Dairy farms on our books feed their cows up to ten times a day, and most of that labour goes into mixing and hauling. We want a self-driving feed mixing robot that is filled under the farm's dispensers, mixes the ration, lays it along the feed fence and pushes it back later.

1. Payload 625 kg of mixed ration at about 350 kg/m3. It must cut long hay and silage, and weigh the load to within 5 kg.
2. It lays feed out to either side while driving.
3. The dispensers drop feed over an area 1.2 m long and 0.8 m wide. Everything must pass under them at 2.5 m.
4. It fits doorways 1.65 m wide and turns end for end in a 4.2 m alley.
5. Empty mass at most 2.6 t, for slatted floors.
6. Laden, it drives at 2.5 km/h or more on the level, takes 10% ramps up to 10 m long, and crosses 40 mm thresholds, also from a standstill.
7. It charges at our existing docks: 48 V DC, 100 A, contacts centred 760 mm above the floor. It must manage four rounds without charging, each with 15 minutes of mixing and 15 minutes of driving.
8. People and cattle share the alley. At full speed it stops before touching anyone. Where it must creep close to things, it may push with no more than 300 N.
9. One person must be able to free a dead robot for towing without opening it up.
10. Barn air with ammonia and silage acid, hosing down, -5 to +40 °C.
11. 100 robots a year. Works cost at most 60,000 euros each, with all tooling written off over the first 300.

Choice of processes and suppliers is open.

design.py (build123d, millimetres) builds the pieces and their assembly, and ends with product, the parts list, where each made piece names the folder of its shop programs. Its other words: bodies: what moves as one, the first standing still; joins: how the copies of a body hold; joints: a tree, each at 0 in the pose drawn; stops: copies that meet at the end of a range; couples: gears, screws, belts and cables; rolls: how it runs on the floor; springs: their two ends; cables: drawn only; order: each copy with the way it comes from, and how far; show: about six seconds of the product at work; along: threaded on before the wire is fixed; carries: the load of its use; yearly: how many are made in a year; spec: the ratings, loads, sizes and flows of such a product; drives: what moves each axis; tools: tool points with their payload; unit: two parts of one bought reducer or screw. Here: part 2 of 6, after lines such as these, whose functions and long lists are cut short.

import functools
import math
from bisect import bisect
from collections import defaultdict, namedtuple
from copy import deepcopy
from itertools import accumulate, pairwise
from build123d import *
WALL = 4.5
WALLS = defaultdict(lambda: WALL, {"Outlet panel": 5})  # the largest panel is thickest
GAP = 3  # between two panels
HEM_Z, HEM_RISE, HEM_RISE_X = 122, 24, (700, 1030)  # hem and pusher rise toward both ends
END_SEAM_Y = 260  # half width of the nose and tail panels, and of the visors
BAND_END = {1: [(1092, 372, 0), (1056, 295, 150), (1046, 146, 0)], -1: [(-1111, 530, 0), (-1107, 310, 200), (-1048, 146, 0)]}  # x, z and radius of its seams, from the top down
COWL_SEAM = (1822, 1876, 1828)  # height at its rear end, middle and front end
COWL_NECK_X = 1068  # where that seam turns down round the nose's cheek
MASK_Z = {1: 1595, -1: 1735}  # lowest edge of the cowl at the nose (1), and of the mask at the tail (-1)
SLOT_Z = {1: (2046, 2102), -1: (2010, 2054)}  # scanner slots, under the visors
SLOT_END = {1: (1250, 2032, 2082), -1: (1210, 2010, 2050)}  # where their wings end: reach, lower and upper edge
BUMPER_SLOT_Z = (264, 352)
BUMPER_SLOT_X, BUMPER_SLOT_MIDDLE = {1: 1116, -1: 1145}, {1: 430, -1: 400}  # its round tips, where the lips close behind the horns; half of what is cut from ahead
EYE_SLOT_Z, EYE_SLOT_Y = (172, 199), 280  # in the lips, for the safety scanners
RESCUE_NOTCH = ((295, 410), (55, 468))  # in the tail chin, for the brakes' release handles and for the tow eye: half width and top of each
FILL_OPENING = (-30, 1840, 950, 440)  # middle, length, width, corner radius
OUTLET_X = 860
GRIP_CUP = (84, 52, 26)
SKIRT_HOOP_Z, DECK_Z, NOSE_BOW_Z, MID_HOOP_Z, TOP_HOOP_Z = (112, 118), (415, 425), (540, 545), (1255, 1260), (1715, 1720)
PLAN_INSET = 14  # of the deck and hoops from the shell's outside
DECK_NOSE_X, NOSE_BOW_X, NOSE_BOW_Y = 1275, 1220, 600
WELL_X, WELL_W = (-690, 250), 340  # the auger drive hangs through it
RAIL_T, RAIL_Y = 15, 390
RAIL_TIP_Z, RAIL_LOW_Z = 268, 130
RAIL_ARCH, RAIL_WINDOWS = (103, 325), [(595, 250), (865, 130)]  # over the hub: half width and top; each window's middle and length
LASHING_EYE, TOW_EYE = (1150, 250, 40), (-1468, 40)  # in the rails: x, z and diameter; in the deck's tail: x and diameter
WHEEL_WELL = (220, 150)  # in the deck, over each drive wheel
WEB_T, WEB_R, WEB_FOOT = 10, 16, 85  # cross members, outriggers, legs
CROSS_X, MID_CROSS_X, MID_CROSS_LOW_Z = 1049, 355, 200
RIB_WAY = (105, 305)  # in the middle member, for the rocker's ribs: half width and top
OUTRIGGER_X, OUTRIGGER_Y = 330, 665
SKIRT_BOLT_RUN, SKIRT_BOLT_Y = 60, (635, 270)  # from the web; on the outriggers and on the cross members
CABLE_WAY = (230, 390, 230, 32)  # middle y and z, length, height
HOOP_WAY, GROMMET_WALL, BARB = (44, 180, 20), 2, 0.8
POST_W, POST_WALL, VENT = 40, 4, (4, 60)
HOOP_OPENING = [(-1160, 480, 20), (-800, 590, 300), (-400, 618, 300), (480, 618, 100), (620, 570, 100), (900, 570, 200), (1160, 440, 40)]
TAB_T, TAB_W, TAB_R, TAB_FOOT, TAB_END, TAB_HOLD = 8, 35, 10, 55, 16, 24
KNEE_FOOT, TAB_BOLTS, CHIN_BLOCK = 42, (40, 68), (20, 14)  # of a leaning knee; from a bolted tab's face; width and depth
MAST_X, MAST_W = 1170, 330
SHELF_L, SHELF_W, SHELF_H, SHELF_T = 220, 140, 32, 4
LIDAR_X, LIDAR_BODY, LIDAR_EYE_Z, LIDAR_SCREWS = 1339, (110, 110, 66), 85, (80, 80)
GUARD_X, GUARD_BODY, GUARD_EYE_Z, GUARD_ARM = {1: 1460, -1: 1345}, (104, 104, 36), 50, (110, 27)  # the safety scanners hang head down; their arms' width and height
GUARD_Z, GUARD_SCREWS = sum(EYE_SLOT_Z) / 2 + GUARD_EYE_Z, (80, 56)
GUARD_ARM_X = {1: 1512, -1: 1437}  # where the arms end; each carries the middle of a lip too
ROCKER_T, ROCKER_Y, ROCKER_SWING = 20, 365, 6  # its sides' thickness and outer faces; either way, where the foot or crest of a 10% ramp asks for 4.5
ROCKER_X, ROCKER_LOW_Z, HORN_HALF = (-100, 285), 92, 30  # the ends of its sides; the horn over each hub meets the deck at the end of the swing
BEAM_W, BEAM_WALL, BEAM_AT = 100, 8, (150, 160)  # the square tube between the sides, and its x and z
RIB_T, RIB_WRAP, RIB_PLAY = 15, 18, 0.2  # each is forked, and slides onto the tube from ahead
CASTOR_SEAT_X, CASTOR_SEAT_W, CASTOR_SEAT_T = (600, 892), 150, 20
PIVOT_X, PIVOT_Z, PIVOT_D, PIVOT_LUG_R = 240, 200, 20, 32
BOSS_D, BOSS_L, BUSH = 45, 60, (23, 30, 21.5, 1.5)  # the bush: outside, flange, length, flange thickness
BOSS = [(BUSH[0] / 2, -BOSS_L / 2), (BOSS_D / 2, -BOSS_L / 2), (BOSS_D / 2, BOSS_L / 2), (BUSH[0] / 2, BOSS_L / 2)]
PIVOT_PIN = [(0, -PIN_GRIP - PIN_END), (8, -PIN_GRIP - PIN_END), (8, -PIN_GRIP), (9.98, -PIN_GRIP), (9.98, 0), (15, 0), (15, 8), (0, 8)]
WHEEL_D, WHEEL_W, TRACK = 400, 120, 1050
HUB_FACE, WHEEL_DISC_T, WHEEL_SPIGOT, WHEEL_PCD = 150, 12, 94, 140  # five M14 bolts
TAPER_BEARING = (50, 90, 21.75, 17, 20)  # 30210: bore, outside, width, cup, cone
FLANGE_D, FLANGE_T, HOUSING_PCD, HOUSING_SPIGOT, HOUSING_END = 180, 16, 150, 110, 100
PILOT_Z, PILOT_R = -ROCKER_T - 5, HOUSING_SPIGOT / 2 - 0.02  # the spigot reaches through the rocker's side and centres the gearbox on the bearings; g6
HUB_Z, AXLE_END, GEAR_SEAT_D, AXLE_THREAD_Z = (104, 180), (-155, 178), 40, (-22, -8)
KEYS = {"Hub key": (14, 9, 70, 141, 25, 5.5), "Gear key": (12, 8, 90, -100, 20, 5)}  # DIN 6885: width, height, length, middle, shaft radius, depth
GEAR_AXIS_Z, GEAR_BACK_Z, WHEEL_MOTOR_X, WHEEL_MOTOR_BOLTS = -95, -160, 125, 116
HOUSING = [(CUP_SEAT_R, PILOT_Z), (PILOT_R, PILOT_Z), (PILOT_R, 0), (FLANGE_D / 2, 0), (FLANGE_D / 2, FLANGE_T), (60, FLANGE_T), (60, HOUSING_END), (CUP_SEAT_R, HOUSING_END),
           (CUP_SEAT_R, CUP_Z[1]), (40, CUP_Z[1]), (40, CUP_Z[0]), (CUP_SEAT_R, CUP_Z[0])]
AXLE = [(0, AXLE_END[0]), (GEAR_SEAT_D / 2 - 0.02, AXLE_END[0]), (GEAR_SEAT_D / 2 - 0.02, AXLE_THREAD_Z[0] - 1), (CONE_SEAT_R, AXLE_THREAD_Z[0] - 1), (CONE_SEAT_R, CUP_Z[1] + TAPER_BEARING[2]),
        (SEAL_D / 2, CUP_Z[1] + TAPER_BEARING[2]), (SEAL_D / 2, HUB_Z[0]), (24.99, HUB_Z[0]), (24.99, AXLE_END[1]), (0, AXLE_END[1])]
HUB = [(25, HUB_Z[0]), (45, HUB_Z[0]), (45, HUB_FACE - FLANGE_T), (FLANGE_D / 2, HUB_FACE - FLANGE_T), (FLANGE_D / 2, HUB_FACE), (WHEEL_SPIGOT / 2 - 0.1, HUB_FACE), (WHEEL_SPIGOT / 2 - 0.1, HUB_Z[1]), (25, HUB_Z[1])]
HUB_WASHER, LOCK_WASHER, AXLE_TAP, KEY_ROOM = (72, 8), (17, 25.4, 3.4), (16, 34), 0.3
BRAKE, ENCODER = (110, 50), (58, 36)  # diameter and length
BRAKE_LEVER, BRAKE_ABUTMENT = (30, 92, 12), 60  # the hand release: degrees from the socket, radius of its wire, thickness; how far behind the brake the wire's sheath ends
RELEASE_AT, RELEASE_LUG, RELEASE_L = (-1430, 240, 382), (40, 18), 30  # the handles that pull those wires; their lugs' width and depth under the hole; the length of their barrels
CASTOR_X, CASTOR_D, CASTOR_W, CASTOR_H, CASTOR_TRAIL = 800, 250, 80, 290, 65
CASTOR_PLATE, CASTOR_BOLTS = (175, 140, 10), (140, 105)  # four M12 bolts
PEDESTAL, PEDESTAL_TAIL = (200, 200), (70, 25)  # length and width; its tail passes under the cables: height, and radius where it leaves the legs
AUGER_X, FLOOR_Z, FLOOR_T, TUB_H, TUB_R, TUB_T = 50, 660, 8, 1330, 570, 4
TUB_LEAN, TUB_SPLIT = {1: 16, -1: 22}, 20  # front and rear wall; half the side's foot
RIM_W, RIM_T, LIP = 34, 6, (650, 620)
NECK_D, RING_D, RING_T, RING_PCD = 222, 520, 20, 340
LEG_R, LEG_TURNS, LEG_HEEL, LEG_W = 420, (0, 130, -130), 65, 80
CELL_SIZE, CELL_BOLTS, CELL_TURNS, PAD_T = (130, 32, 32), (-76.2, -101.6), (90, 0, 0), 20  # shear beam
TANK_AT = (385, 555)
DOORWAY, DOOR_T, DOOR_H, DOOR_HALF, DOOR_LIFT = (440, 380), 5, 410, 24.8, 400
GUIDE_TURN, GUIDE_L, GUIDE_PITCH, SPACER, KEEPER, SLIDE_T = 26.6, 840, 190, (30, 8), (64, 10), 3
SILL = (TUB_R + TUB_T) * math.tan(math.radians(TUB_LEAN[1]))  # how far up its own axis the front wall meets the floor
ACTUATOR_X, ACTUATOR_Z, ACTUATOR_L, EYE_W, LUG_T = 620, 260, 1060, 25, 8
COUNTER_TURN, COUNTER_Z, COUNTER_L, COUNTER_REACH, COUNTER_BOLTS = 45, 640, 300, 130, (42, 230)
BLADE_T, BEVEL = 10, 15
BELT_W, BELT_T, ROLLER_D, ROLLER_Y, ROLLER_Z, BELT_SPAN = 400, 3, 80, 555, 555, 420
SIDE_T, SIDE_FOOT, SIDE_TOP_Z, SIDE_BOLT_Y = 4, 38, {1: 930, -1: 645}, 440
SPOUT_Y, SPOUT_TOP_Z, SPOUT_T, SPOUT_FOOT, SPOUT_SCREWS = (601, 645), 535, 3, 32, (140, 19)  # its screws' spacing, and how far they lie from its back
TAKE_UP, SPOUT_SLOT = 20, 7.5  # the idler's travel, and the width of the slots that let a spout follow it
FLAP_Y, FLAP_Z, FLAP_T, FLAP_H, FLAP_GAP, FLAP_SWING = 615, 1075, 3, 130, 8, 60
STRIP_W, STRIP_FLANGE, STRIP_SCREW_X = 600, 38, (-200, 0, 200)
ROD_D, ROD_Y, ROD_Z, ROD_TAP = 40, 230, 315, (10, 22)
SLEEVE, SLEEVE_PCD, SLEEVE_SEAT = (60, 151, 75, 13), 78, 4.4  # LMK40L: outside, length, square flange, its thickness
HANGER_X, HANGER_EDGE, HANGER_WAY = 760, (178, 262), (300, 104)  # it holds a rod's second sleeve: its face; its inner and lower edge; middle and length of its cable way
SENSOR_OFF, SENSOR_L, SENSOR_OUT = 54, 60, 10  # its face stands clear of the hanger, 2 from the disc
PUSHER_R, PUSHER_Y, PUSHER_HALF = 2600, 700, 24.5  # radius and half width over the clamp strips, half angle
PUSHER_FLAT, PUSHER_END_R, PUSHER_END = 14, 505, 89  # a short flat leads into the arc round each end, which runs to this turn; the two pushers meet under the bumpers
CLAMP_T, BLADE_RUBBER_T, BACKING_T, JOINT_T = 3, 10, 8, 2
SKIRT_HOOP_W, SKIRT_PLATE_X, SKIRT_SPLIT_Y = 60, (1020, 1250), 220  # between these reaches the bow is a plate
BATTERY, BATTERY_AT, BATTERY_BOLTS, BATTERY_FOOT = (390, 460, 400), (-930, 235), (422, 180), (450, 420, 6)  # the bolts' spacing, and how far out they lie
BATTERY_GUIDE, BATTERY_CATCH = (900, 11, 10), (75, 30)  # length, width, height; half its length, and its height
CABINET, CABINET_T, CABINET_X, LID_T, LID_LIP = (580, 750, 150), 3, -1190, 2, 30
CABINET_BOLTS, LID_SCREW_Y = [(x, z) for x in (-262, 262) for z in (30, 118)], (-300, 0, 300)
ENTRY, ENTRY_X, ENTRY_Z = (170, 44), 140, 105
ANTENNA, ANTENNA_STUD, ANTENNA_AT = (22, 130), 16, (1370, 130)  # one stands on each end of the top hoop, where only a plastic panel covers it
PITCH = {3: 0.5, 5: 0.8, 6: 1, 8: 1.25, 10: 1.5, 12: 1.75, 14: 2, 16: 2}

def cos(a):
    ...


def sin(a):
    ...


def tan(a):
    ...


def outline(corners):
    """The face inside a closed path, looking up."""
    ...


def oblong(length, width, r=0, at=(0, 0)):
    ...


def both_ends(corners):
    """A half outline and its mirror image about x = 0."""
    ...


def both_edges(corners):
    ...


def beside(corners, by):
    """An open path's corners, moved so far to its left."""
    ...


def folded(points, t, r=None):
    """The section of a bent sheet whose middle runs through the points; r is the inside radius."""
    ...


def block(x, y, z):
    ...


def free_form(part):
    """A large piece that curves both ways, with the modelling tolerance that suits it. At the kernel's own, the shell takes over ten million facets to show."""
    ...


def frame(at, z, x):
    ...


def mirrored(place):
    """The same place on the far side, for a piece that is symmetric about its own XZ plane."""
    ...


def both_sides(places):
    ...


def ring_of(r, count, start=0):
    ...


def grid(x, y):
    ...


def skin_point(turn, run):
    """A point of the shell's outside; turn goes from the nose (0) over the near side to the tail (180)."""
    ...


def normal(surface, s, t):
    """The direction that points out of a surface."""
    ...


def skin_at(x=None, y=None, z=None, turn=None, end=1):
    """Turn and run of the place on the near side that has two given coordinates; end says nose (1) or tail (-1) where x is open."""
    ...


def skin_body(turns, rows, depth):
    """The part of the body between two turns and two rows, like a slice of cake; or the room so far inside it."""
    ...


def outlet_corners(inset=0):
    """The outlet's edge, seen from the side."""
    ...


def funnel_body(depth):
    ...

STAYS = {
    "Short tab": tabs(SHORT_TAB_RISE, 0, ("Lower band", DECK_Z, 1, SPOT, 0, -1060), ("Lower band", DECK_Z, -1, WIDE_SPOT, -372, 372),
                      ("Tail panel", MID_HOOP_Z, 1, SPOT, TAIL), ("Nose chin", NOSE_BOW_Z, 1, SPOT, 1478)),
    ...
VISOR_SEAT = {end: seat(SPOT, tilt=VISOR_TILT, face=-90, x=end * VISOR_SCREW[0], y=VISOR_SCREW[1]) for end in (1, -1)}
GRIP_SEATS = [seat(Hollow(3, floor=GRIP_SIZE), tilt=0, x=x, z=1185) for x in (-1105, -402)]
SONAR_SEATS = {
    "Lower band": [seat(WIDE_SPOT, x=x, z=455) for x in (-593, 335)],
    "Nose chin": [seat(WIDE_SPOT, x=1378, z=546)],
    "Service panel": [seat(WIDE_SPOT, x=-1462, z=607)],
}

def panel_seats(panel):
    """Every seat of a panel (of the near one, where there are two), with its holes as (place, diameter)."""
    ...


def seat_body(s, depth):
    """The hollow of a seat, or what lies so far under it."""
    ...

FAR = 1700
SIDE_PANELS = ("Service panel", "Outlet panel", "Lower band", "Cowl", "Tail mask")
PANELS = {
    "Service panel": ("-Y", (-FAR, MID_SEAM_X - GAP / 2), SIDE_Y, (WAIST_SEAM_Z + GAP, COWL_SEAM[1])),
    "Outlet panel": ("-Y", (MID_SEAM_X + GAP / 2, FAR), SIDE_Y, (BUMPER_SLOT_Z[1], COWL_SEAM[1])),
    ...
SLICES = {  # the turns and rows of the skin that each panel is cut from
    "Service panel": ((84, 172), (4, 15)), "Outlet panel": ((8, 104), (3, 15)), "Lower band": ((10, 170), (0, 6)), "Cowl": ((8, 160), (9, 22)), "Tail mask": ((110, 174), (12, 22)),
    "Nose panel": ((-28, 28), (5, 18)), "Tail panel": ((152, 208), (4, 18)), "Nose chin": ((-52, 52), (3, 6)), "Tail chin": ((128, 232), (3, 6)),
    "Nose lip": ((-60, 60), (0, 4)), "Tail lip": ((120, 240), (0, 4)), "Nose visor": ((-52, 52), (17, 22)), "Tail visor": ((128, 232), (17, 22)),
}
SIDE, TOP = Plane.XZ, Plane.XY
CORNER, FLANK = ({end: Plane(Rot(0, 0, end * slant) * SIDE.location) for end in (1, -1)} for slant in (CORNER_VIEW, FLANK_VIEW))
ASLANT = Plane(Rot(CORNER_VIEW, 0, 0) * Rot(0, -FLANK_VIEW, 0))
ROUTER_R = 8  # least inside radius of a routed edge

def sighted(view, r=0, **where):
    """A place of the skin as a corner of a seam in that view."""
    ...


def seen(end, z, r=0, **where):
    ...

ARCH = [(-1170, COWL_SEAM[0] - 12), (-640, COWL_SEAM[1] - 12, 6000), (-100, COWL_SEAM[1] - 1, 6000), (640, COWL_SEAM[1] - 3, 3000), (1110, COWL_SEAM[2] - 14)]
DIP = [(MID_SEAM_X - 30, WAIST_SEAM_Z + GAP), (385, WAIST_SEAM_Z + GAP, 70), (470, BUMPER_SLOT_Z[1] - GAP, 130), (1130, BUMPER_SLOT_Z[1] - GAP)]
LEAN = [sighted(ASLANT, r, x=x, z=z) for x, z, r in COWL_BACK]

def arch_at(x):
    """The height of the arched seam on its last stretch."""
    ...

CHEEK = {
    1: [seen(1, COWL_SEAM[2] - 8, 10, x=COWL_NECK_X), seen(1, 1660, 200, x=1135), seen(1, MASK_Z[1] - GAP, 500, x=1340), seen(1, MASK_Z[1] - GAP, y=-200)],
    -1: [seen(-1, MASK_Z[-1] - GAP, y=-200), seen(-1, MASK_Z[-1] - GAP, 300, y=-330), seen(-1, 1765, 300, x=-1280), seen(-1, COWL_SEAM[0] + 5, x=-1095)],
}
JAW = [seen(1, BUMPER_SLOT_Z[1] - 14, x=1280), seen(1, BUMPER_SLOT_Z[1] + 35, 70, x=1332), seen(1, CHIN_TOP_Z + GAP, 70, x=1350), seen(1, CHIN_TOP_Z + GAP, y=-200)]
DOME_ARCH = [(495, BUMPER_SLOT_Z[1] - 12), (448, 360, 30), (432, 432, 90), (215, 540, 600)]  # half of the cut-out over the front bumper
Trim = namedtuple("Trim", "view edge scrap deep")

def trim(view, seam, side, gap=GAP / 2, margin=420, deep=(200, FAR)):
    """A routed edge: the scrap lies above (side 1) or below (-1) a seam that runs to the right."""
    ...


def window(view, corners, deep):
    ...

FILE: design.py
def ahead_of(end):
    return Plane((0, 0, 0), x_dir=(0, end, 0), z_dir=(end, 0, 0))


def notch(view, edge, deep):
    """A routed edge round scrap that lies on its left."""
    return Trim(view, edge, edge, deep)


def scanner_slot(end):
    """One wing of a scanner's slot, which runs out between the end panel and the visor."""
    x, *heights = SLOT_END[end]
    start = seen(end, heights[0], x=end * x)[0]
    low, high = (Vector(start, z0) + (Vector(seen(end, z1, y=-END_SEAM_Y)[0], z1) - Vector(start, z0)) * 1.3 for z0, z1 in zip(heights, SLOT_Z[end]))
    return notch(CORNER[end], [(high.X, high.Y), (start, heights[1], 20), (start, heights[0], 20), (low.X, low.Y)][::end], (800, FAR))


def bumper_slot(end):
    """Its middle is routed from ahead, and its wings with their round tips from the flanks."""
    (low, high), tip, half, view = BUMPER_SLOT_Z, BUMPER_SLOT_X[end], BUMPER_SLOT_MIDDLE[end], FLANK[end]
    wing = [sighted(view, r, x=end * x, z=z) for x, z, r in ((tip + 70, high + 8, 0), (tip, high - 20, 30), (tip, low + 14, 30), (tip + 140, low, 300))]
    wing = [*wing, sighted(view, y=25 - half, z=low, end=end)][::end]
    return [trim(ahead_of(end), both_ends([(-half, high + 12), (-half, low, 12)]), 1, gap=0, margin=10, deep=(1200, FAR)),
            Trim(view, wing, [*wing, (end * FAR, high + 8)], (400, FAR))]


def band_end(end, side):
    """The seam between the lower band and a lip, as the edge of the band (side 1) or of the lip (-1). The band's edge runs on along the rising hem."""
    top, bend, (x, z, _) = (sighted(FLANK[end], r, x=x, z=z) for x, z, r in BAND_END[end])
    start = sighted(FLANK[end], x=end * HEM_RISE_X[0], z=HEM_Z)[0]
    if side > 0:
        foot = [(x, z - GAP / 2, ROUTER_R), (start + (start - x) * 0.2, HEM_Z - GAP / 2 - HEM_RISE * 0.2)]
    else:
        foot = [(x + (x - bend[0]) * 0.2, z + (z - bend[1]) * 0.2)]
    edge = beside([top, bend, *foot][::end * side], -GAP / 2)
    around = [(foot[-1][0], 60), (end * FAR, 60), (end * FAR, top[1])] if side > 0 else [(start, foot[-1][1]), (start, top[1])]
    return Trim(FLANK[end], edge, [*edge, *around[::end * side]], (400, FAR))


def fill_opening():
    x, length, width, r = FILL_OPENING
    corners = [(x + a * length / 2, b * width / 2, r) for a, b in ((-1, 1), (-1, -1), (1, -1), (1, 1))]
    return Trim(TOP, [(x - 10, width / 2), *corners, (x + 10, width / 2)], corners, (2050, 2300))


def panel_trims(panel):
    """The routed edges of a panel's near half, in the order of cutting."""
    corner, aslant = (800, FAR), (1500, 2300)
    if panel == "Service panel":
        cups = [window(Plane(s.place * Rot(0, 0, 90)), [(a * (GRIP_CUP[0] + 2) / 2, b * (GRIP_CUP[1] + 2) / 2, ROUTER_R) for a, b in ((-1, -1), (1, -1), (1, 1), (-1, 1))], (-15, 15)) for s in GRIP_SEATS]
        return [trim(SIDE, ARCH, 1), trim(CORNER[-1], CHEEK[-1], 1, deep=corner), *cups]
    if panel == "Outlet panel":
        return [trim(SIDE, ARCH, 1), trim(SIDE, DIP[:3] + [(700, DIP[2][1])], -1), window(SIDE, outlet_corners(), (560, FAR)), trim(CORNER[1], [seen(1, COWL_SEAM[2] - 2, x=COWL_NECK_X - 2.5), *CHEEK[1][1:]], 1, deep=corner), trim(CORNER[1], JAW, -1, deep=corner)]
    if panel == "Lower band":
        return [trim(SIDE, [(300, DIP[0][1])] + DIP[1:], 1), band_end(1, 1), band_end(-1, 1)]
    if panel == "Cowl":
        x, foot = COWL_NECK_X - 16, MASK_Z[1] - 30  # the arch is cut from the side and the cheek from the slant; their round corners meet just behind the neck
        neck = seen(1, arch_at(x - 14), 10, x=x - 14)
        return [fill_opening(), trim(CORNER[1], [(neck[0], neck[1] - 30), neck, *CHEEK[1]], -1, deep=corner), scanner_slot(1),
                trim(ASLANT, LEAN, 1, deep=aslant), trim(SIDE, [*ARCH[:-1], (x, arch_at(x), 10), (x, foot)], -1, margin=20)]
    if panel == "Tail mask":
        return [fill_opening(), trim(CORNER[-1], CHEEK[-1], -1, deep=corner), scanner_slot(-1), trim(ASLANT, LEAN, -1, deep=aslant)]
    if panel == "Nose chin":
        return [trim(Plane.YZ, both_ends([(-y, *more) for y, *more in DOME_ARCH]), -1, gap=0, margin=20, deep=(1300, FAR)),
                trim(CORNER[1], [(JAW[0][0] - 60, JAW[0][1] - 60 * (JAW[1][1] - JAW[0][1]) / (JAW[1][0] - JAW[0][0])), *JAW[1:3], seen(1, JAW[2][1], y=-400)], 1, deep=corner)]
    if panel == "Tail chin":
        (wide, low), (narrow, high) = RESCUE_NOTCH
        return [trim(ahead_of(-1), both_ends([(-wide, BUMPER_SLOT_Z[1] - 20), (-wide, low, 20), (-narrow, low, 20), (-narrow, high, 20)]), -1, gap=0, margin=20, deep=(1300, FAR))]
    if panel in ("Nose lip", "Tail lip"):
        end = 1 if panel == "Nose lip" else -1
        return [window(ahead_of(end), both_ends([(EYE_SLOT_Y, z, 12) for z in EYE_SLOT_Z]), (1200, FAR)), *bumper_slot(end), band_end(end, -1)]
    if panel in ("Nose visor", "Tail visor"):
        return [fill_opening()]
    return []


def scrap_bodies(panel):
    bodies = []
    for t in panel_trims(panel):
        body = Solid.extrude(t.view.offset(t.deep[0]) * outline(t.scrap), t.view.z_dir * (t.deep[1] - t.deep[0]))
        if panel not in SIDE_PANELS and t.view.z_dir.Y < -0.1:
            body = body.split(Plane.XZ.offset(-4))
            bodies.append(body.mirror(Plane.XZ))
        bodies.append(body)
    return bodies


@functools.cache
def sculpted(name, depth):
    """The body behind a panel, with its seats and funnel sunk in; at the wall's depth it is the shape of the forming tool."""
    with BuildPart() as p:
        add(skin_body(*SLICES[name], depth), clean=False)
        if name == "Outlet panel":
            add(funnel_body(depth), mode=Mode.SUBTRACT, clean=False)
        add([seat_body(s, depth) for s, _ in panel_seats(name)], mode=Mode.SUBTRACT, clean=False)
    return p.part


@functools.cache
def panel(name):
    with BuildPart() as p:
        add(sculpted(name, 0), clean=False)
        add(block(*PANELS[name][1:]), mode=Mode.INTERSECT, clean=False)
        add(sculpted(name, WALLS[name]), mode=Mode.SUBTRACT, clean=False)
        holes = [Solid.make_cylinder(d / 2, WALL + 2, Plane(place * Pos(0, 0, -WALL - 1))) for _, holes in panel_seats(name) for place, d in holes]
        for cut in (*scrap_bodies(name), holes):
            add(cut, mode=Mode.SUBTRACT, clean=False)
    return p.part


def panel_home(name, far=False):
    """Where a panel's own origin lies: in the middle of its box, with z along its pull."""
    pull, *box = PANELS[name]
    middle = [sum(min(max(v, low), high) for v in span) / 2 for span, (low, high) in zip(box, ((-1540, 1560), (-735, 735), (0, 2180)))]
    way = Vector(*((axis == pull[1]) * int(pull[0] + "1") for axis in "XYZ"))
    home = frame(middle, way, (0, 1, 0) if way.X else (1, 0, 0))
    return mirrored(home) if far else home


def formed(name, far=False):
    with BuildPart() as p:
        add(panel_home(name, far).inverse() * (panel(name).mirror(Plane.XZ) if far else panel(name)), clean=False)
    return free_form(p.part)


def make_service_panel():
    return formed("Service panel")


def make_far_service_panel():
    return formed("Service panel", far=True)


def make_outlet_panel():
    return formed("Outlet panel")


def make_far_outlet_panel():
    return formed("Outlet panel", far=True)


def make_lower_band():
    return formed("Lower band")


def make_far_lower_band():
    return formed("Lower band", far=True)


def make_cowl():
    return formed("Cowl")


def make_far_cowl():
    return formed("Cowl", far=True)


def make_nose_panel():
    return formed("Nose panel")


def make_tail_panel():
    return formed("Tail panel")


def make_nose_chin():
    return formed("Nose chin")


def make_tail_chin():
    return formed("Tail chin")


def make_nose_lip():
    return formed("Nose lip")


def make_tail_lip():
    return formed("Tail lip")


def make_tail_mask():
    return formed("Tail mask")


def make_far_tail_mask():
    return formed("Tail mask", far=True)


def make_nose_visor():
    return formed("Nose visor")


def make_tail_visor():
    return formed("Tail visor")


# ================================================================ features that many pieces share
UP = (Align.CENTER, Align.CENTER, Align.MIN)
CLEAR = {3: 3.4, 4: 4.5, 5: 5.5, 6: 6.6, 8: 9, 10: 11, 12: 13.5, 14: 15.5, 16: 17.5}  # tapped holes are drawn at the thread's diameter


def drill(points, d, plane=Plane.XY, depth=None):
    """Holes from a plane: right through, or so deep against its normal."""
    with Locations(plane), Locations(*points):
        if depth:
            Cylinder(d / 2, depth, align=(Align.CENTER, Align.CENTER, Align.MAX), mode=Mode.SUBTRACT)
        else:
            Hole(d / 2)


def pierce(faces, plane=Plane.XY):
    extrude([plane * face for face in faces], amount=3000, both=True, mode=Mode.SUBTRACT)


def disc(d, z0, z1, mode=Mode.ADD, at=(0, 0)):
    with Locations((*at, z0)):
        Cylinder(d / 2, z1 - z0, align=UP, mode=mode)


def brick(x, y, z, r=0, mode=Mode.ADD):
    extrude(Plane.XY.offset(z[0]) * oblong(x[1] - x[0], y[1] - y[0], r, (sum(x) / 2, sum(y) / 2)), amount=z[1] - z[0], mode=mode)


def spin(corners, mode=Mode.ADD, place=Location()):
    revolve(place * (Plane.XZ * outline(corners)), Axis(place), mode=mode)


def broken(corners, size=0.8):
    """A turned profile with its outside corners chamfered."""
    points, cut = [Vector(*c) for c in corners], []
    for k, p in enumerate(points):
        a, b = points[k - 1] - p, points[(k + 1) % len(points)] - p
        c = min(size, a.length / 3, b.length / 3)
        cut += [p + v.normalized() * c for v in (a, b)] if p.X > 0 and a.cross(b).Z < 0 and c > 0.45 else [p]
    return [(p.X, p.Y) for p in cut]


def arcs(points):
    return [Edge.make_three_point_arc(*points[k:k + 3]) for k in range(0, len(points) - 2, 2)]


def face_of(edges):
    face = Face(Wire(edges))
    return face if face.normal_at().Z > 0 else -face


def rolled(r, t, half, side_view, cuts=()):
    """Sheet rolled about z to the outside radius r, half so many degrees each way from x. Its edges are square to it; side_view is its outline seen along y."""
    low, high = min(c[1] for c in side_view) - 1, max(c[1] for c in side_view) + 1
    face = Face.revolve(Edge.make_line(*((r * cos(half), -r * sin(half), z) for z in (low, high))), 2 * half, Axis.Z)
    face = (face & Solid.extrude(Plane.XZ.offset(-2 * r) * outline(side_view), (0, -4 * r, 0))).faces()[0]
    for cut in cuts:
        face = (face - cut).faces()[0]
    return Solid.thicken(face, -t if face.normal_at().X > 0 else t)


def radial(turn, r, z):
    """A place on a round wall, with z pointing out of it and y up."""
    return frame((r * cos(turn), r * sin(turn), z), (cos(turn), sin(turn), 0), (-sin(turn), cos(turn), 0))


def through_wall(places, d, t):
    for place in places:
        drill([(0, 0)], d, Plane(place).offset(1), t + 2)


# ================================================================ chassis
@functools.cache
def plan(z):
    """The shell's outline at a height, drawn in to clear the panels."""
    near = []
    for turn in range(0, 181, 5):
        a, s = skin_at(turn=turn, z=z)
        (x, y, _), n = skin_point(a, s), normal(skin_point, a, s)
        near.append(Vector(x, y) - Vector(n.X, n.Y).normalized() * PLAN_INSET)
    return face_of(arcs(near + [Vector(p.X, -p.Y) for p in near[-2::-1]]))


def cabinet_spot(x, z):
    """Where a place on the cabinet's floor lies on the deck."""
    return CABINET_X - CABINET_T - z, -x


LEG_SPOTS = [(AUGER_X + LEG_R * cos(turn), LEG_R * sin(turn)) for turn in LEG_TURNS]
BATTERY_SPOTS = [(BATTERY_AT[0] + x, y) for x, y in grid(BATTERY_BOLTS[0], 2 * (BATTERY_AT[1] + BATTERY_BOLTS[1]))]
SIDE_BOLT_X = BELT_SPAN / 2 + SIDE_FOOT - 13
BELT_SPOTS = [(OUTLET_X + x, y) for x, y in grid(2 * SIDE_BOLT_X, 2 * SIDE_BOLT_Y)]
SPOUT_SPOTS = [(OUTLET_X + x, y) for x, y in grid(SPOUT_SCREWS[0], 2 * (SPOUT_Y[0] + SPOUT_SCREWS[1]))]
STRIP_SCREW_IN = STRIP_FLANGE - 12


def make_deck():
    with BuildPart() as p:
        extrude(plan(DECK_Z[0]), amount=DECK_Z[1] - DECK_Z[0])
        split(bisect_by=Plane.YZ.offset(DECK_NOSE_X), keep=Keep.BOTTOM)
        pierce([oblong(WELL_X[1] - WELL_X[0], WELL_W, 40, (sum(WELL_X) / 2, 0)), *(oblong(ENTRY[1] + 10, ENTRY[0] + 10, 10, cabinet_spot(x, ENTRY_Z)) for x in (-ENTRY_X, ENTRY_X))])
        pierce([*(oblong(*WHEEL_WELL, 20, (0, side * TRACK / 2)) for side in (-1, 1)), *(oblong(SPOUT_SLOT, TAKE_UP + SPOUT_SLOT, 3, at) for at in SPOUT_SPOTS)])
        drill([(TOW_EYE[0], 0)], TOW_EYE[1])
        drill([(x - CASTOR_X, y) for x, y in grid(*CASTOR_BOLTS)], 30)  # for a socket
        drill(LEG_SPOTS + BATTERY_SPOTS, 10)
        drill(TAB_BOLT_SPOTS + BELT_SPOTS + [cabinet_spot(*at) for at in CABINET_BOLTS], 8)
    return p.part


def make_rail():
    """x runs along the robot, y up from the floor. The rocker's hub is lifted into its arch."""
    half, top = RAIL_ARCH
    with BuildPart() as p:
        side = [(DECK_NOSE_X, DECK_Z[0]), (DECK_NOSE_X, RAIL_TIP_Z), (CROSS_X, RAIL_LOW_Z, 40), (half, RAIL_LOW_Z, 15), (half, top, half - 8)]
        extrude(outline(both_ends(side)), amount=RAIL_T)
        pierce([oblong(length, 130, 50, (end * x, 270)) for x, length in RAIL_WINDOWS for end in (-1, 1)])
        drill([(end * LASHING_EYE[0], LASHING_EYE[1]) for end in (-1, 1)], LASHING_EYE[2])
        drill([(PIVOT_X, PIVOT_Z)], PIVOT_D + 0.25)
    return p.part


def footed(height, width, foot=WEB_FOOT, t=WEB_T, r=WEB_R):
    """An upright plate behind x = 0, with a foot bent toward +x."""
    extrude(Plane.XZ * folded([(foot - t, t / 2), (-t / 2, t / 2), (-t / 2, height)], t, r), amount=width / 2, both=True)


def sleeve_holes(x, y, plane=Plane.XY):
    drill([(x, y)], ROD_D + 5, plane)
    drill([(x + u, y + v) for u, v in ring_of(SLEEVE_PCD / 2, 4, 45)], 8, plane)


def make_cross_member():
    low = SKIRT_HOOP_Z[1]
    with BuildPart() as p:
        footed(DECK_Z[0] - low, 2 * (RAIL_Y - RAIL_T))
        pierce([oblong(*CABLE_WAY[2:], 12, (side * CABLE_WAY[0], CABLE_WAY[1] - low)) for side in (-1, 1)], Plane.YZ)
        pierce([oblong(170, 160, 15, (side * RAIL_Y, -15)) for side in (-1, 1)], Plane.YZ)  # room for the lips' knees
        for y in (-ROD_Y, ROD_Y):
            sleeve_holes(y, ROD_Z - low, Plane.YZ)
        drill([(SKIRT_BOLT_RUN, y) for y in (-SKIRT_BOLT_Y[1], SKIRT_BOLT_Y[1])], 10)
    return p.part


def make_sleeve_hanger():
    """x runs out from the robot's middle, y up from the floor. It is welded in on a dummy rod through both sleeves, so that they line up."""
    (inner, low), outer = HANGER_EDGE, RAIL_Y - RAIL_T
    with BuildPart() as p:
        extrude(outline([(inner, low, 25), (outer, low), (outer, DECK_Z[0]), (inner, DECK_Z[0])]), amount=WEB_T)
        pierce([oblong(HANGER_WAY[1], CABLE_WAY[3], 12, (HANGER_WAY[0], CABLE_WAY[1]))])
        sleeve_holes(ROD_Y, ROD_Z)
        drill([(ROD_Y + SENSOR_OFF, ROD_Z)], 12)
    return p.part


def make_outrigger():
    """y runs from the rail outward, on the near side toward -y."""
    height, width = DECK_Z[0] - SKIRT_HOOP_Z[1], OUTRIGGER_Y - RAIL_Y
    with BuildPart() as p:
        footed(height, width)
        pierce([oblong(width - 130, height - 170, 40, (0, height / 2 + 25))], Plane.YZ)
        drill([(SKIRT_BOLT_RUN, RAIL_Y + width / 2 - SKIRT_BOLT_Y[0])], 10)
    return p.part


def make_middle_member():
    half, (way, top) = RAIL_Y - RAIL_T, RIB_WAY
    with BuildPart() as p:
        extrude(outline(both_ends([(half, DECK_Z[0]), (half, MID_CROSS_LOW_Z), (way, MID_CROSS_LOW_Z, 10), (way, top, 15)])), amount=WEB_T)
        pierce([oblong(*CABLE_WAY[2:], 12, (side * CABLE_WAY[0], CABLE_WAY[1])) for side in (-1, 1)])
    return p.part


def make_pivot_lug():
    """Holds the inner end of a pivot pin. It is welded to the deck and to the middle member, and cut back at that member's cable way."""
    r, front, top = PIVOT_LUG_R, MID_CROSS_X - WEB_T - PIVOT_X, DECK_Z[0] - PIVOT_Z
    notch = CABLE_WAY[1] - CABLE_WAY[3] - PIVOT_Z
    with BuildPart() as p:
        extrude(outline([(front, 20), (r, -r, 30), (-r, -r, 30), (-r, top), (front - 20, top), (front - 20, notch, 8), (front, notch)]), amount=WEB_T)
        drill([(0, 0)], PIVOT_D + 0.25)
    return p.part


def make_release_lug():
    (width, depth), top = RELEASE_LUG, DECK_Z[0] - RELEASE_AT[2]
    with BuildPart() as p:
        extrude(outline(both_ends([(width / 2, top), (width / 2, -depth, 12)])), amount=-LUG_T)
        drill([(0, 0)], 12.5)
    return p.part


def make_castor_pedestal():
    """Its legs are welded to the deck and its tail to the rear cross member, so that a step can't rock it."""
    (length, width), (tail_height, r), height = PEDESTAL, PEDESTAL_TAIL, DECK_Z[0] - CASTOR_H
    half, reach = (width - WEB_T) / 2, CROSS_X - WEB_T - CASTOR_X
    with BuildPart() as p:
        extrude(Plane.YZ.offset(-reach) * folded([(-half, height), (-half, WEB_T / 2), (half, WEB_T / 2), (half, height)], WEB_T, WEB_R), amount=reach + length / 2)
        pierce([oblong(2 * reach - length, 2 * (height - tail_height), r, (-reach, height))], Plane.XZ)
        drill(grid(*CASTOR_BOLTS), CLEAR[12])
    return p.part


def make_cell_pad():
    with BuildPart() as p:
        brick((CELL_BOLTS[1] - 24, CELL_BOLTS[0] + 20), (-25, 25), (0, PAD_T), 5)
        drill([(x, 0) for x in CELL_BOLTS], 12)
    return p.part


def square_tube(width, wall, length):
    with BuildPart() as p:
        extrude(oblong(width, width, 2 * wall), amount=length)
        pierce([oblong(width - 2 * wall, width - 2 * wall, wall)])
        drill([(0, VENT[1])], VENT[0], Plane.YZ.offset(width / 2), wall + 1)
    return p.part


def make_lower_post():
    return square_tube(POST_W, POST_WALL, MID_HOOP_Z[0] - DECK_Z[1])


def make_upper_post():
    return square_tube(POST_W, POST_WALL, TOP_HOOP_Z[0] - MID_HOOP_Z[1])


def make_nose_bow():
    with BuildPart() as p:
        extrude(plan(NOSE_BOW_Z[0]), amount=NOSE_BOW_Z[1] - NOSE_BOW_Z[0])
        brick((NOSE_BOW_X, FAR), (-NOSE_BOW_Y, NOSE_BOW_Y), (-1, 20), mode=Mode.INTERSECT)
        sonars = [Plane(place) for place in both_sides([SONAR_SEATS["Nose chin"][0].place])]
        pierce([Pos(s.origin.X, s.origin.Y) * Rot(0, 0, math.degrees(math.atan2(s.z_dir.Y, s.z_dir.X))) * oblong(230, 46, 10) for s in sonars])
        pierce([oblong(170, 480, 60, (NOSE_BOW_X + 140, 0))])
    return p.part


HOOP_WAY_SPOTS = [(end * cabinet_spot(0, ENTRY_Z)[0], 0) for end in (-1, 1)]


def hoop(z):
    extrude(plan(z[0]), amount=z[1] - z[0])
    pierce([outline(both_edges(HOOP_OPENING)), *(oblong(*HOOP_WAY, at) for at in HOOP_WAY_SPOTS)])


def make_middle_hoop():
    with BuildPart() as p:
        hoop(MID_HOOP_Z)
        drill([(OUTLET_X + x, side * (FLAP_Y - STRIP_SCREW_IN)) for x in STRIP_SCREW_X for side in (-1, 1)], 5)
    return p.part


def make_top_hoop():
    with BuildPart() as p:
        hoop(TOP_HOOP_Z)
        drill([(end * ANTENNA_AT[0], end * ANTENNA_AT[1]) for end in (-1, 1)], 12.5)
    return p.part


SKIRT_BOLTS = [(x + SKIRT_BOLT_RUN, -SKIRT_BOLT_Y[0]) for x in (-OUTRIGGER_X, OUTRIGGER_X)] + [(end * (CROSS_X + SKIRT_BOLT_RUN), -SKIRT_BOLT_Y[1]) for end in (-1, 1)]
BACKING_R = PUSHER_R - CLAMP_T - BLADE_RUBBER_T


PUSHER_KNUCKLE = Vector(sin(PUSHER_HALF), cos(PUSHER_HALF)) * (PUSHER_R - PUSHER_END_R) + Vector(cos(PUSHER_HALF), -sin(PUSHER_HALF)) * PUSHER_FLAT  # an end arc's middle from the long arc's: along the robot, and outward


def skirt_plan(r):
    """The room inside the near pusher's face of that radius, as far as its ends reach."""
    middle, small = Vector(0, PUSHER_R - PUSHER_Y), r - PUSHER_R + PUSHER_END_R
    knuckle = middle + Vector(PUSHER_KNUCKLE.X, -PUSHER_KNUCKLE.Y)
    long = [middle + Vector(sin(a), -cos(a)) * r for a in (-PUSHER_HALF, 0, PUSHER_HALF)]
    short = [knuckle + Vector(sin(a), -cos(a)) * small for a in (PUSHER_HALF, 60, PUSHER_END)]
    end = [Edge.make_line(long[-1], short[0]), *arcs(short), Edge.make_line(short[-1], (short[-1].X, 20))]
    return face_of([*arcs(long), *end, *(edge.mirror(Plane.YZ) for edge in end), Edge.make_line((short[-1].X, 20), (-short[-1].X, 20))])


def make_skirt_bow():
    """Carries one side's pusher. On four bolts, it draws out sideways and lets the wheel come off."""
    inner, outer = SKIRT_PLATE_X
    plates = [oblong(outer - inner + 200, FAR, 0, (end * (inner + outer + 200) / 2, -SKIRT_SPLIT_Y - FAR / 2)) for end in (-1, 1)]
    with BuildPart() as p:
        extrude(skirt_plan(BACKING_R - BACKING_T), amount=SKIRT_HOOP_Z[1] - SKIRT_HOOP_Z[0])
        pierce([skirt_plan(BACKING_R - SKIRT_HOOP_W) - plates])
        split(bisect_by=Plane.XZ.offset(15))
        drill(SKIRT_BOLTS, CLEAR[10])
    return p.part


# ---------------------------------------------------------------- tabs and knees that carry the panels; a welding fixture holds each by its tapped hole
KNEE_LEAN = {"Middle skirt knee": -32, "Nose lip knee": -64, "Tail lip knee": -56}  # the other knees have an upright leg


def stay_place(mount):
    """A stay's origin is its first hole, on the panel's inside; x points out of the shell and z away from the plate."""
    s = Plane(mount.seats[0].place * Pos(0, 0, -WALLS[mount.panel]))
    return frame(s.origin, (0, 0, math.copysign(1, s.origin.Z - mount.plate)), Vector(s.z_dir.X, s.z_dir.Y, 0))


def bolted(mount):
    """The tabs in the batteries' way out are bolted to the deck; all others are welded."""
    return mount.plate == DECK_Z[1] and abs(stay_place(mount).position.X - BATTERY_AT[0]) < BATTERY_BOLTS[0] / 2 + TAB_W


BOLTED_TABS = [(f"Bolted {kind.lower()}", place) for kind, mounts in STAYS.items() for mount in mounts if bolted(mount) for place in both_sides([stay_place(mount)])]
TAB_BOLT_SPOTS = [tuple((place * Pos(-x, 0)).position)[:2] for _, place in BOLTED_TABS for x in TAB_BOLTS]


def stay_seats(name):
    """A stay's seats in its own coordinates, and the height of its sole."""
    mount = STAYS[name][0]
    return [Plane(stay_place(mount).inverse() * s.place * Pos(0, 0, -WALLS[mount.panel])) for s in mount.seats], -abs(stay_place(mount).position.Z - mount.plate)

def stay(name, bolts=()):
    seats, foot = stay_seats(name)
    spots, ways = [Vector(s.origin.X, s.origin.Z) for s in seats], [Vector(-s.z_dir.Z, s.z_dir.X) for s in seats]
    lean = KNEE_LEAN.get(name, 0)
    bends = [spots[0] - ways[0] * TAB_HOLD] if "knee" in name else []
    start, way = (bends[0], Vector(-sin(lean), cos(lean))) if bends else (spots[0], ways[0])
    heel = start + way * ((foot - start.Y) / way.Y)
    bends += [a + u * ((b - a).cross(v).Z / u.cross(v).Z) for a, b, u, v in zip(spots, spots[1:], ways, ways[1:])]
    face = [(c.X, c.Y) for c in (heel - Vector(bolts[-1] + TAB_END if bolts else KNEE_FOOT if lean else TAB_FOOT, 0), heel, *bends, spots[-1] + ways[-1] * (TAB_END + 8 * bool(bends[1:])))]
    with BuildPart() as p:
        extrude(Plane.XZ * folded([c[:2] for c in beside(face, TAB_T / 2)], TAB_T, TAB_R), amount=TAB_W / 2, both=True)
        through_wall([s.location for s in seats], 8, TAB_T)
        through_wall([Pos(-x, 0, foot + TAB_T) for x in bolts], CLEAR[8], TAB_T)
    return p.part


def make_short_tab():
    return stay("Short tab")


def make_tab():
    return stay("Tab")


def make_long_tab():
    return stay("Long tab")


def make_bolted_short_tab():
    return stay("Short tab", TAB_BOLTS)


def make_bolted_long_tab():
    return stay("Long tab", TAB_BOLTS)


def make_leaning_tab():
    return stay("Leaning tab")


def make_steep_tab():
    return stay("Steep tab")


def chin_blank():
    """Too low to be bent: an angle cut from plate."""
    (face,), foot = stay_seats("Chin tab")
    slope, (width, depth) = -face.z_dir.Z / face.z_dir.X, CHIN_BLOCK
    side = [(slope * foot, foot), (slope * TAB_END, TAB_END), (-depth, TAB_END), (-depth, foot + 12, 3), (-45, foot + 12), (-45, foot)]
    with BuildPart() as p:
        extrude(Plane.XZ * outline(side), amount=width / 2, both=True)
    return p.part


def make_chin_tab():
    with BuildPart() as p:
        add(chin_blank())
        through_wall([s.location for s in stay_seats("Chin tab")[0]], 8, CHIN_BLOCK[1] + 1)
    return p.part


def make_middle_skirt_knee():
    return stay("Middle skirt knee")


def make_front_skirt_knee():
    return stay("Front skirt knee")


def make_nose_lip_knee():
    return stay("Nose lip knee")


def make_tail_lip_knee():
    return stay("Tail lip knee")


def make_shoulder_knee():
    return stay("Shoulder knee")


def make_tail_cowl_knee():
    return stay("Tail cowl knee")


def make_rear_cowl_knee():
    return stay("Rear cowl knee")


def make_middle_cowl_knee():
    return stay("Middle cowl knee")


def make_front_cowl_knee():
    return stay("Front cowl knee")


def make_nose_mask_knee():
    return stay("Nose mask knee")


def make_tail_mask_knee():
    return stay("Tail mask knee")


def make_nose_lamp_knee():
    return stay("Nose lamp knee")


def make_tail_lamp_knee():
    return stay("Tail lamp knee")


def mast(end):
    """Carries a scanner's shelf and the visor over it; x points to the end of the robot."""
    home = Pos(end * MAST_X, 0, TOP_HOOP_Z[1]) * Rot(0, 0, 90 - 90 * end)
    seats = [Plane(home.inverse() * place * Pos(0, 0, -WALL)) for place in both_sides([VISOR_SEAT[end].place])]
    x, z, slope = seats[0].origin.X, seats[0].origin.Z, -seats[0].z_dir.X / seats[0].z_dir.Z
    back = [(TAB_FOOT, 0), (0, 0), (0, z - slope * x), (x + TAB_END, z + slope * TAB_END)]
    with BuildPart() as p:
        extrude(Plane.XZ * folded([c[:2] for c in beside(back, -TAB_T / 2)], TAB_T, TAB_R), amount=MAST_W / 2, both=True)
        extrude(Plane.YZ * oblong(MAST_W - 100, 100, 30, (0, 105)), amount=TAB_T, mode=Mode.SUBTRACT)
        through_wall([s.location for s in seats], 8, TAB_T)
    return p.part


def make_nose_mast():
    return mast(1)


def make_tail_mast():
    return mast(-1)


def channel(length, width, height, t):
    """Runs along x with its back on z = 0 and its flanges down."""
    half = (width - t) / 2
    extrude(Plane.YZ * folded([(-half, -height), (-half, -t / 2), (half, -t / 2), (half, -height)], t, t + 1), amount=length / 2, both=True)


SHELF_X = MAST_X + TAB_T + SHELF_L / 2


def make_scanner_shelf():
    with BuildPart() as p:
        channel(SHELF_L, SHELF_W, SHELF_H, SHELF_T)
        drill([(LIDAR_X - SHELF_X + x, y) for x, y in grid(*LIDAR_SCREWS)], CLEAR[5])
    return p.part


def guard_arm(end):
    """Reaches from a cross member to a safety scanner. The origin lies on the scanner's foot, and z points down."""
    length = GUARD_ARM_X[end] - CROSS_X
    with BuildPart() as p:
        with BuildPart(mode=Mode.PRIVATE) as arm:
            channel(length, *GUARD_ARM, SHELF_T)
        add(Pos(CROSS_X + length / 2 - GUARD_X[end], 0) * arm.part)
        drill(grid(*GUARD_SCREWS), CLEAR[5])
    return p.part


def make_nose_arm():
    return guard_arm(1)


def make_tail_arm():
    return guard_arm(-1)


def make_battery_guide():
    """Its tapered ends lead the battery's foot in."""
    length, width, height = BATTERY_GUIDE
    with BuildPart() as p:
        extrude(outline(both_edges([(0, length / 2 - 40), (width / 2, length / 2), (width, length / 2)])), amount=height)
    return p.part


def make_battery_catch():
    """Stops both batteries, and holds their inner ends down."""
    (half, height), stem, jaw = BATTERY_CATCH, BATTERY_AT[1] - BATTERY_FOOT[1] / 2, BATTERY_FOOT[2] + 0.5
    with BuildPart() as p:
        extrude(outline(both_ends([(stem, 0), (stem, jaw), (half - 20, jaw), (half, jaw + 6), (half, height, 6)])), amount=WEB_T)
    return p.part


# ================================================================ wheel drives
def make_hub_housing():
    with BuildPart() as p:
        spin(broken(HOUSING))
        drill(ring_of(HOUSING_PCD / 2, 6), CLEAR[10])
    return p.part


def key_face(name):
    width, _, length, middle, r, depth = KEYS[name]
    with BuildSketch(Plane.YZ.offset(r - depth)) as s:
        with Locations((0, middle)):
            SlotOverall(length, width, rotation=90)
    return s.sketch


def make_axle():
    with BuildPart() as p:
        spin(broken(AXLE))
        for name in KEYS:
            extrude(key_face(name), amount=10, mode=Mode.SUBTRACT)
        tapped_end(AXLE_END[1], 1, *AXLE_TAP)
    return p.part


def tapped_end(z, way, d, depth):
    """A blind thread on the axis, with the tap drill's hole and point under it."""
    core = (d - PITCH[d]) / 2
    floor = depth + 3 * PITCH[d]
    spin([(r, z - way * h) for r, h in ((0, 0), (d / 2, 0), (d / 2, depth), (core, depth), (core, floor), (0, floor + core / tan(59)))], Mode.SUBTRACT)


def keyway(name, z):
    width, height, _, _, r, depth = KEYS[name]
    brick((0, r - depth + height + KEY_ROOM), (-width / 2, width / 2), z, mode=Mode.SUBTRACT)


def make_hub():
    with BuildPart() as p:
        spin(broken(HUB))
        keyway("Hub key", HUB_Z)
        drill(ring_of(WHEEL_PCD / 2, 5), 14)
    return p.part


def make_hub_washer():
    with BuildPart() as p:
        disc(HUB_WASHER[0], 0, HUB_WASHER[1])
        drill([(0, 0)], CLEAR[AXLE_TAP[0]])
    return p.part


def make_key(name):
    with BuildPart() as p:
        extrude(key_face(name), amount=KEYS[name][1])
    return p.part


def make_taper_ring(cone):
    bore, outside, width, cup_w, cone_w = TAPER_BEARING
    with BuildPart() as p:
        if cone:
            spin([(bore / 2, width - cone_w), (38.4, width - cone_w), (42.2, cup_w), (34, cup_w + 1), (34, width), (bore / 2, width)])
        else:
            spin([(38, 0), (outside / 2, 0), (outside / 2, cup_w), (42.25, cup_w)])
    return p.part


def make_ring(bore, outside, width):
    with BuildPart() as p:
        disc(outside, 0, width)
        drill([(0, 0)], bore)
    return p.part


def make_shaft_nut():
    """KM10, M50 x 1.5."""
    with BuildPart() as p:
        spin([(25, 0), (30.5, 0), (35, 3), (35, 11), (25, 11)])
        with PolarLocations(35, 4):
            Box(5, 6, 30, mode=Mode.SUBTRACT)
    return p.part


def make_drive_wheel():
    r, back = WHEEL_D / 2, (TRACK - WHEEL_W) / 2 - ROCKER_Y
    with BuildPart() as p:
        spin([(WHEEL_SPIGOT / 2, HUB_FACE), (r - 50, HUB_FACE), (r - 50, back), (r - 20, back), (r, back + 10), (r, back + WHEEL_W - 10), (r - 20, back + WHEEL_W), (r - 50, back + WHEEL_W),
              (r - 50, HUB_FACE + WHEEL_DISC_T), (WHEEL_SPIGOT / 2, HUB_FACE + WHEEL_DISC_T)])
        drill(ring_of(WHEEL_PCD / 2, 5), CLEAR[14])
    return p.part


WHEEL_MOTOR = frame((WHEEL_MOTOR_X, 0, GEAR_AXIS_Z), (1, 0, 0), (0, 1, 0))  # in the gearbox
WHEEL_MOTOR_SIZE, WHEEL_MOTOR_SHAFT = (128, 200), (19, 40)  # IEC 80, square flange
WHEEL_PINION = (32, WHEEL_MOTOR_X - 70.5)


def pinion_bore(motor, d, length):
    drill([(0, 0)], d + 0.1, Plane(motor), length - 9.9)
    drill([(0, 0)], d - 7.9, Plane(motor), length + 10)


def make_wheel_gearbox():
    with BuildPart() as p:
        disc(FLANGE_D, -ROCKER_T - 15, -ROCKER_T)
        brick((-85, WHEEL_MOTOR_X - 15), (-85, 85), (GEAR_BACK_Z, -ROCKER_T - 15), 15)
        extrude(Plane(WHEEL_MOTOR) * oblong(140, 140, 10), amount=-15)
        spin([(0, -ROCKER_T), (HOUSING_SPIGOT / 2, -ROCKER_T), (HOUSING_SPIGOT / 2, PILOT_Z - 1), (30.05, PILOT_Z - 1), (30.05, -78), (72, -78), (72, -112), (30.05, -112), (30.05, GEAR_BACK_Z), (0, GEAR_BACK_Z)], Mode.SUBTRACT)
        pinion_bore(WHEEL_MOTOR, *WHEEL_PINION)
        drill([(0, 0)], 80, Plane(WHEEL_MOTOR), 4)
        drill(grid(WHEEL_MOTOR_BOLTS, WHEEL_MOTOR_BOLTS), 8, Plane(WHEEL_MOTOR), 18)
        drill(ring_of(HOUSING_PCD / 2, 6), 10, Plane.XY.offset(-ROCKER_T), 18)
    return p.part


def make_wheel_gear():
    """The gearbox's hollow output shaft with its wheel."""
    with BuildPart() as p:
        disc(60, GEAR_BACK_Z, AXLE_THREAD_Z[0] - 5)
        disc(140, -111.9, -78.1)
        drill([(0, 0)], GEAR_SEAT_D)
        keyway("Gear key", (GEAR_BACK_Z, 0))
    return p.part


def keyed_shaft(d, length, mode=Mode.ADD):
    """A motor's shaft with its key, or the bore that takes it."""
    disc(d, -length, 0, mode)
    brick((0, d * 0.6), (-d / 7, d / 7), (-length, -5 if mode == Mode.ADD else 0), mode=mode)


def make_gear_input(d, length, shaft):
    with BuildPart() as p:
        disc(d, 10 - length, -3.1)
        disc(d - 8, -length, -3.1)
        keyed_shaft(*shaft, Mode.SUBTRACT)
    return p.part


def motor_flange(size):
    return 20 if size[0] > 200 else 10


def make_stator(size, flange, bolts, bolt, spigot, shaft):
    """A flange motor, its shaft toward -z; the terminal box looks toward +x."""
    d, length = size
    with BuildPart() as p:
        extrude(flange, amount=motor_flange(size))
        disc(spigot, -3, 0)
        disc(d - 16, 0, length)
        with Locations((0, 0, 0.55 * length)), PolarLocations(d / 2 - 5, 16):
            Box(10, 4, 0.7 * length)
        brick((0, d / 2 + d / 4), (-d / 4, d / 4), (0.2 * length, 0.55 * length), 5)
        disc(d / 2 + 1, 24.9, length - 24.9, Mode.SUBTRACT)
        drill([(0, 0)], shaft[0] + 6.1)
        drill(bolts, CLEAR[bolt])
    return p.part


def make_rotor(size, shaft):
    with BuildPart() as p:
        keyed_shaft(*shaft)
        disc(shaft[0] + 6, 0, size[1])
        disc(size[0] / 2, 25, size[1] - 25)
    return p.part


def make_tail_unit(d, length):
    """A brake or an encoder on a motor's tail, with its socket toward +x."""
    with BuildPart() as p:
        spin([(0, 0), (d / 2, 0), (d / 2, length, 4), (0, length)])
        extrude(Plane.YZ * oblong(16, 16, 4, (0, length / 2)), amount=d / 2 + 10)
    return p.part


def make_wheel_brake():
    """A wire draws its release lever back toward the abutment that the wire's sheath ends in."""
    (d, length), (turn, reach, t) = BRAKE, BRAKE_LEVER
    root, tip, end = ENCODER[0] / 2 + t, reach + t / 2, length + BRAKE_ABUTMENT
    lever = oblong(tip - root, t, 0, ((root + tip) / 2, length - t))
    abutment = outline([(root, length), (root + t / 2, length), (root + t / 2, end - t / 2, t / 2), (tip, end - t / 2), (tip, end), (root, end, t)])
    with BuildPart() as p:
        add(make_tail_unit(d, length))
        extrude([Rot(0, 0, turn) * (Plane.XZ * face) for face in (lever, abutment)], amount=t / 2, both=True)
    return p.part


def make_release_handle():
    """Pulled out and given a quarter turn, it holds a brake off."""
    with BuildPart() as p:
        spin([(0, -RELEASE_L), (6, -RELEASE_L), (6, 0), (10, 0), (10, 4), (4, 4), (4, 32), (0, 32)])
        brick((-28, 28), (-7, 7), (32, 46), 6)
    return p.part


# ================================================================ castors and rocker
def make_castor_plate():
    with BuildPart() as p:
        brick(*((-v / 2, v / 2) for v in CASTOR_PLATE[:2]), (-CASTOR_PLATE[2], 0), 12)
        spin([(0, -10), (20, -10), (20, -25), (30, -25), (30, -31), (0, -31)])
        drill(grid(*CASTOR_BOLTS), CLEAR[12])
    return p.part


def make_castor_fork():
    axle, half = CASTOR_D / 2 - CASTOR_H, CASTOR_W / 2 + 3
    with BuildPart() as p:
        disc(124, -36, -10.05)
        for y in (half, -half - 8):
            extrude(Plane.XZ.offset(-y - 8) * outline([(35, -28), (-35, -28), (-CASTOR_TRAIL - 30, axle + 20, 20), (-CASTOR_TRAIL - 20, axle - 26, 15), (-CASTOR_TRAIL + 26, axle - 26, 20)]), amount=8)
        spin([(0, -10), (20.05, -10), (20.05, -24.95), (30.05, -24.95), (30.05, -31.05), (0, -31.05)], Mode.SUBTRACT)
        with Locations(Plane.XZ), Locations((-CASTOR_TRAIL, axle)):
            Cylinder(12.5, 2 * half + 24)
    return p.part


def make_castor_wheel():
    r, half = CASTOR_D / 2, CASTOR_W / 2
    side = [(12.55, half + 2.8), (35, half + 2.8), (35, 12), (r - 30, 12), (r - 30, half), (r - 12, half), (r, half - 7)]
    with BuildPart() as p:
        spin(both_edges(side))
    return p.part


def stop_corner(x):
    """A corner of the rocker that lies on the deck's underside at the end of its swing."""
    return x, PIVOT_Z + (DECK_Z[0] - PIVOT_Z - abs(x - PIVOT_X) * sin(ROCKER_SWING)) / cos(ROCKER_SWING)


def make_rocker_side():
    """x runs along the robot, y up from the floor, as for the ribs."""
    (back, front), axle_z = ROCKER_X, WHEEL_D / 2
    with BuildPart() as p:
        extrude(outline([(back, ROCKER_LOW_Z, 60), (BEAM_AT[0] + BEAM_W / 2 + RIB_WRAP, ROCKER_LOW_Z, 40), (front, PIVOT_Z - BOSS_D, 40), (front, PIVOT_Z + BOSS_D, 40),
                         stop_corner(HORN_HALF), stop_corner(-HORN_HALF), (back, axle_z + 60, 60)]), amount=ROCKER_T)
        drill([(0, axle_z)], HOUSING_SPIGOT + 0.5)
        drill([(x, y + axle_z) for x, y in ring_of(HOUSING_PCD / 2, 6)], CLEAR[10])
        drill([(PIVOT_X, PIVOT_Z)], BOSS_D + 0.2)
    return p.part


BEAM_L = 2 * (ROCKER_Y - ROCKER_T)


def make_rocker_beam():
    return square_tube(BEAM_W, BEAM_WALL, BEAM_L)


def make_rocker_rib():
    """Reaches from the beam over the front castor's swivel; its nose meets the deck at the end of the swing."""
    (x, z), half, (seat_x, nose) = BEAM_AT, BEAM_W / 2, CASTOR_SEAT_X
    heel, landing = x - half + 2 * BEAM_WALL, stop_corner(nose - 2 * HORN_HALF)
    with BuildPart() as p:
        extrude(outline([(heel, z - half - RIB_WRAP), (x + BEAM_W, z - half - RIB_WRAP, 60), (CASTOR_X - CASTOR_PLATE[0] / 2 - 20, CASTOR_H, 60), (nose, CASTOR_H), stop_corner(nose), landing,
                         (seat_x, landing[1], 200), (x + half, z + half + RIB_WRAP, 60), (heel, z + half + RIB_WRAP)]), amount=RIB_T)
        pierce([oblong(2 * BEAM_W, BEAM_W + 2 * RIB_PLAY, 2 * BEAM_WALL, (x - half, z))])
    return p.part


def make_castor_seat():
    """Its origin lies on the castor's swivel axis."""
    with BuildPart() as p:
        brick([x - CASTOR_X for x in CASTOR_SEAT_X], (-CASTOR_SEAT_W / 2, CASTOR_SEAT_W / 2), (0, CASTOR_SEAT_T))
        drill(grid(*CASTOR_BOLTS), 12)
    return p.part


def make_pivot_boss():
    with BuildPart() as p:
        spin(broken(BOSS))
    return p.part


def make_pivot_bush():
    with BuildPart() as p:
        disc(BUSH[0] + 0.04, BUSH[3] - BUSH[2], 0)
        disc(BUSH[1], 0, BUSH[3])
        drill([(0, 0)], PIVOT_D + 0.02)
    return p.part


def make_pivot_pin():
    with BuildPart() as p:
        spin(broken(PIVOT_PIN))
    return p.part


# ================================================================ tub
TUB_OUT = TUB_R + TUB_T
WALL_HOME = {end: frame((AUGER_X + end * TUB_SPLIT, 0, FLOOR_Z), (end * sin(lean), 0, cos(lean)), (end * cos(lean), 0, -sin(lean))) for end, lean in TUB_LEAN.items()}
GUIDE_BOLT_Z = [SILL + GUIDE_L / 2 + k * GUIDE_PITCH for k in range(-2, 3)]


def tub_plan(height, r):
    """The tub's outline so far above its floor, about the auger."""
    edges, middles = [], {end: end * (TUB_SPLIT + height * tan(lean)) for end, lean in TUB_LEAN.items()}
    for end, lean in TUB_LEAN.items():
        edges.append(Edge.make_ellipse(r / cos(lean), r, Plane((middles[end], 0, 0), x_dir=(end, 0, 0), z_dir=(0, 0, 1)), -90, 90))
        edges.append(Edge.make_line((middles[end], end * r), (middles[-end], end * r)))
    return face_of(edges)


def make_tub_floor():
    with BuildPart() as p:
        extrude(tub_plan(0, TUB_OUT + 12), amount=-FLOOR_T)
        brick((0, LIP[0]), (-LIP[1] / 2, LIP[1] / 2), (-FLOOR_T, 0), 20)
        brick((0, TANK_AT[0] + 40), (0, TANK_AT[1] + 31), (-FLOOR_T, 0), 25)
        drill([(0, 0)], NECK_D + 1)
        drill([TANK_AT], CLEAR[16])
    return p.part


def tub_wall(end, cuts=()):
    lean, x = TUB_LEAN[end], TUB_OUT + 10
    top, slope = TUB_H / cos(lean), tan(lean) * TUB_R / TUB_OUT
    return rolled(TUB_OUT, TUB_T, 90, [(-10, -10 * tan(lean)), (x, x * tan(lean)), (x, top + x * slope), (-10, top - 10 * slope)], cuts)


def make_front_wall():
    half, height = math.degrees(math.asin(DOORWAY[0] / 2 / TUB_R)), DOORWAY[1]
    with BuildPart() as p:
        add(tub_wall(1))
        revolve(Rot(0, 0, -half) * (Plane.XZ * oblong(40, 2 * height, 0, (TUB_R, SILL))), Axis.Z, 2 * half, mode=Mode.SUBTRACT)
        fillet([e for e in p.edges().filter_by(GeomType.LINE) if e.length < 2 * TUB_T and abs(e.center().Z - SILL - height) < 0.1 and e.center().X > TUB_R / 2], 20)
        through_wall([radial(side * GUIDE_TURN, TUB_OUT, z) for side in (-1, 1) for z in GUIDE_BOLT_Z], CLEAR[8], TUB_T)
    return p.part


def make_rear_wall():
    slots = [Solid.extrude(radial(side * COUNTER_TURN, TUB_OUT - 20, COUNTER_Z) * oblong(BLADE_T + 2, COUNTER_L + 10, 2), Vector(cos(COUNTER_TURN), side * sin(COUNTER_TURN), 0) * 40) for side in (-1, 1)]
    with BuildPart() as p:
        add(tub_wall(-1, slots))
    return p.part


def make_tub_side():
    with BuildPart() as p:
        extrude(outline([(end * (TUB_SPLIT + h * tan(TUB_LEAN[end])), h) for end, h in ((-1, 0), (1, 0), (1, TUB_H), (-1, TUB_H))]), amount=TUB_T)
    return p.part
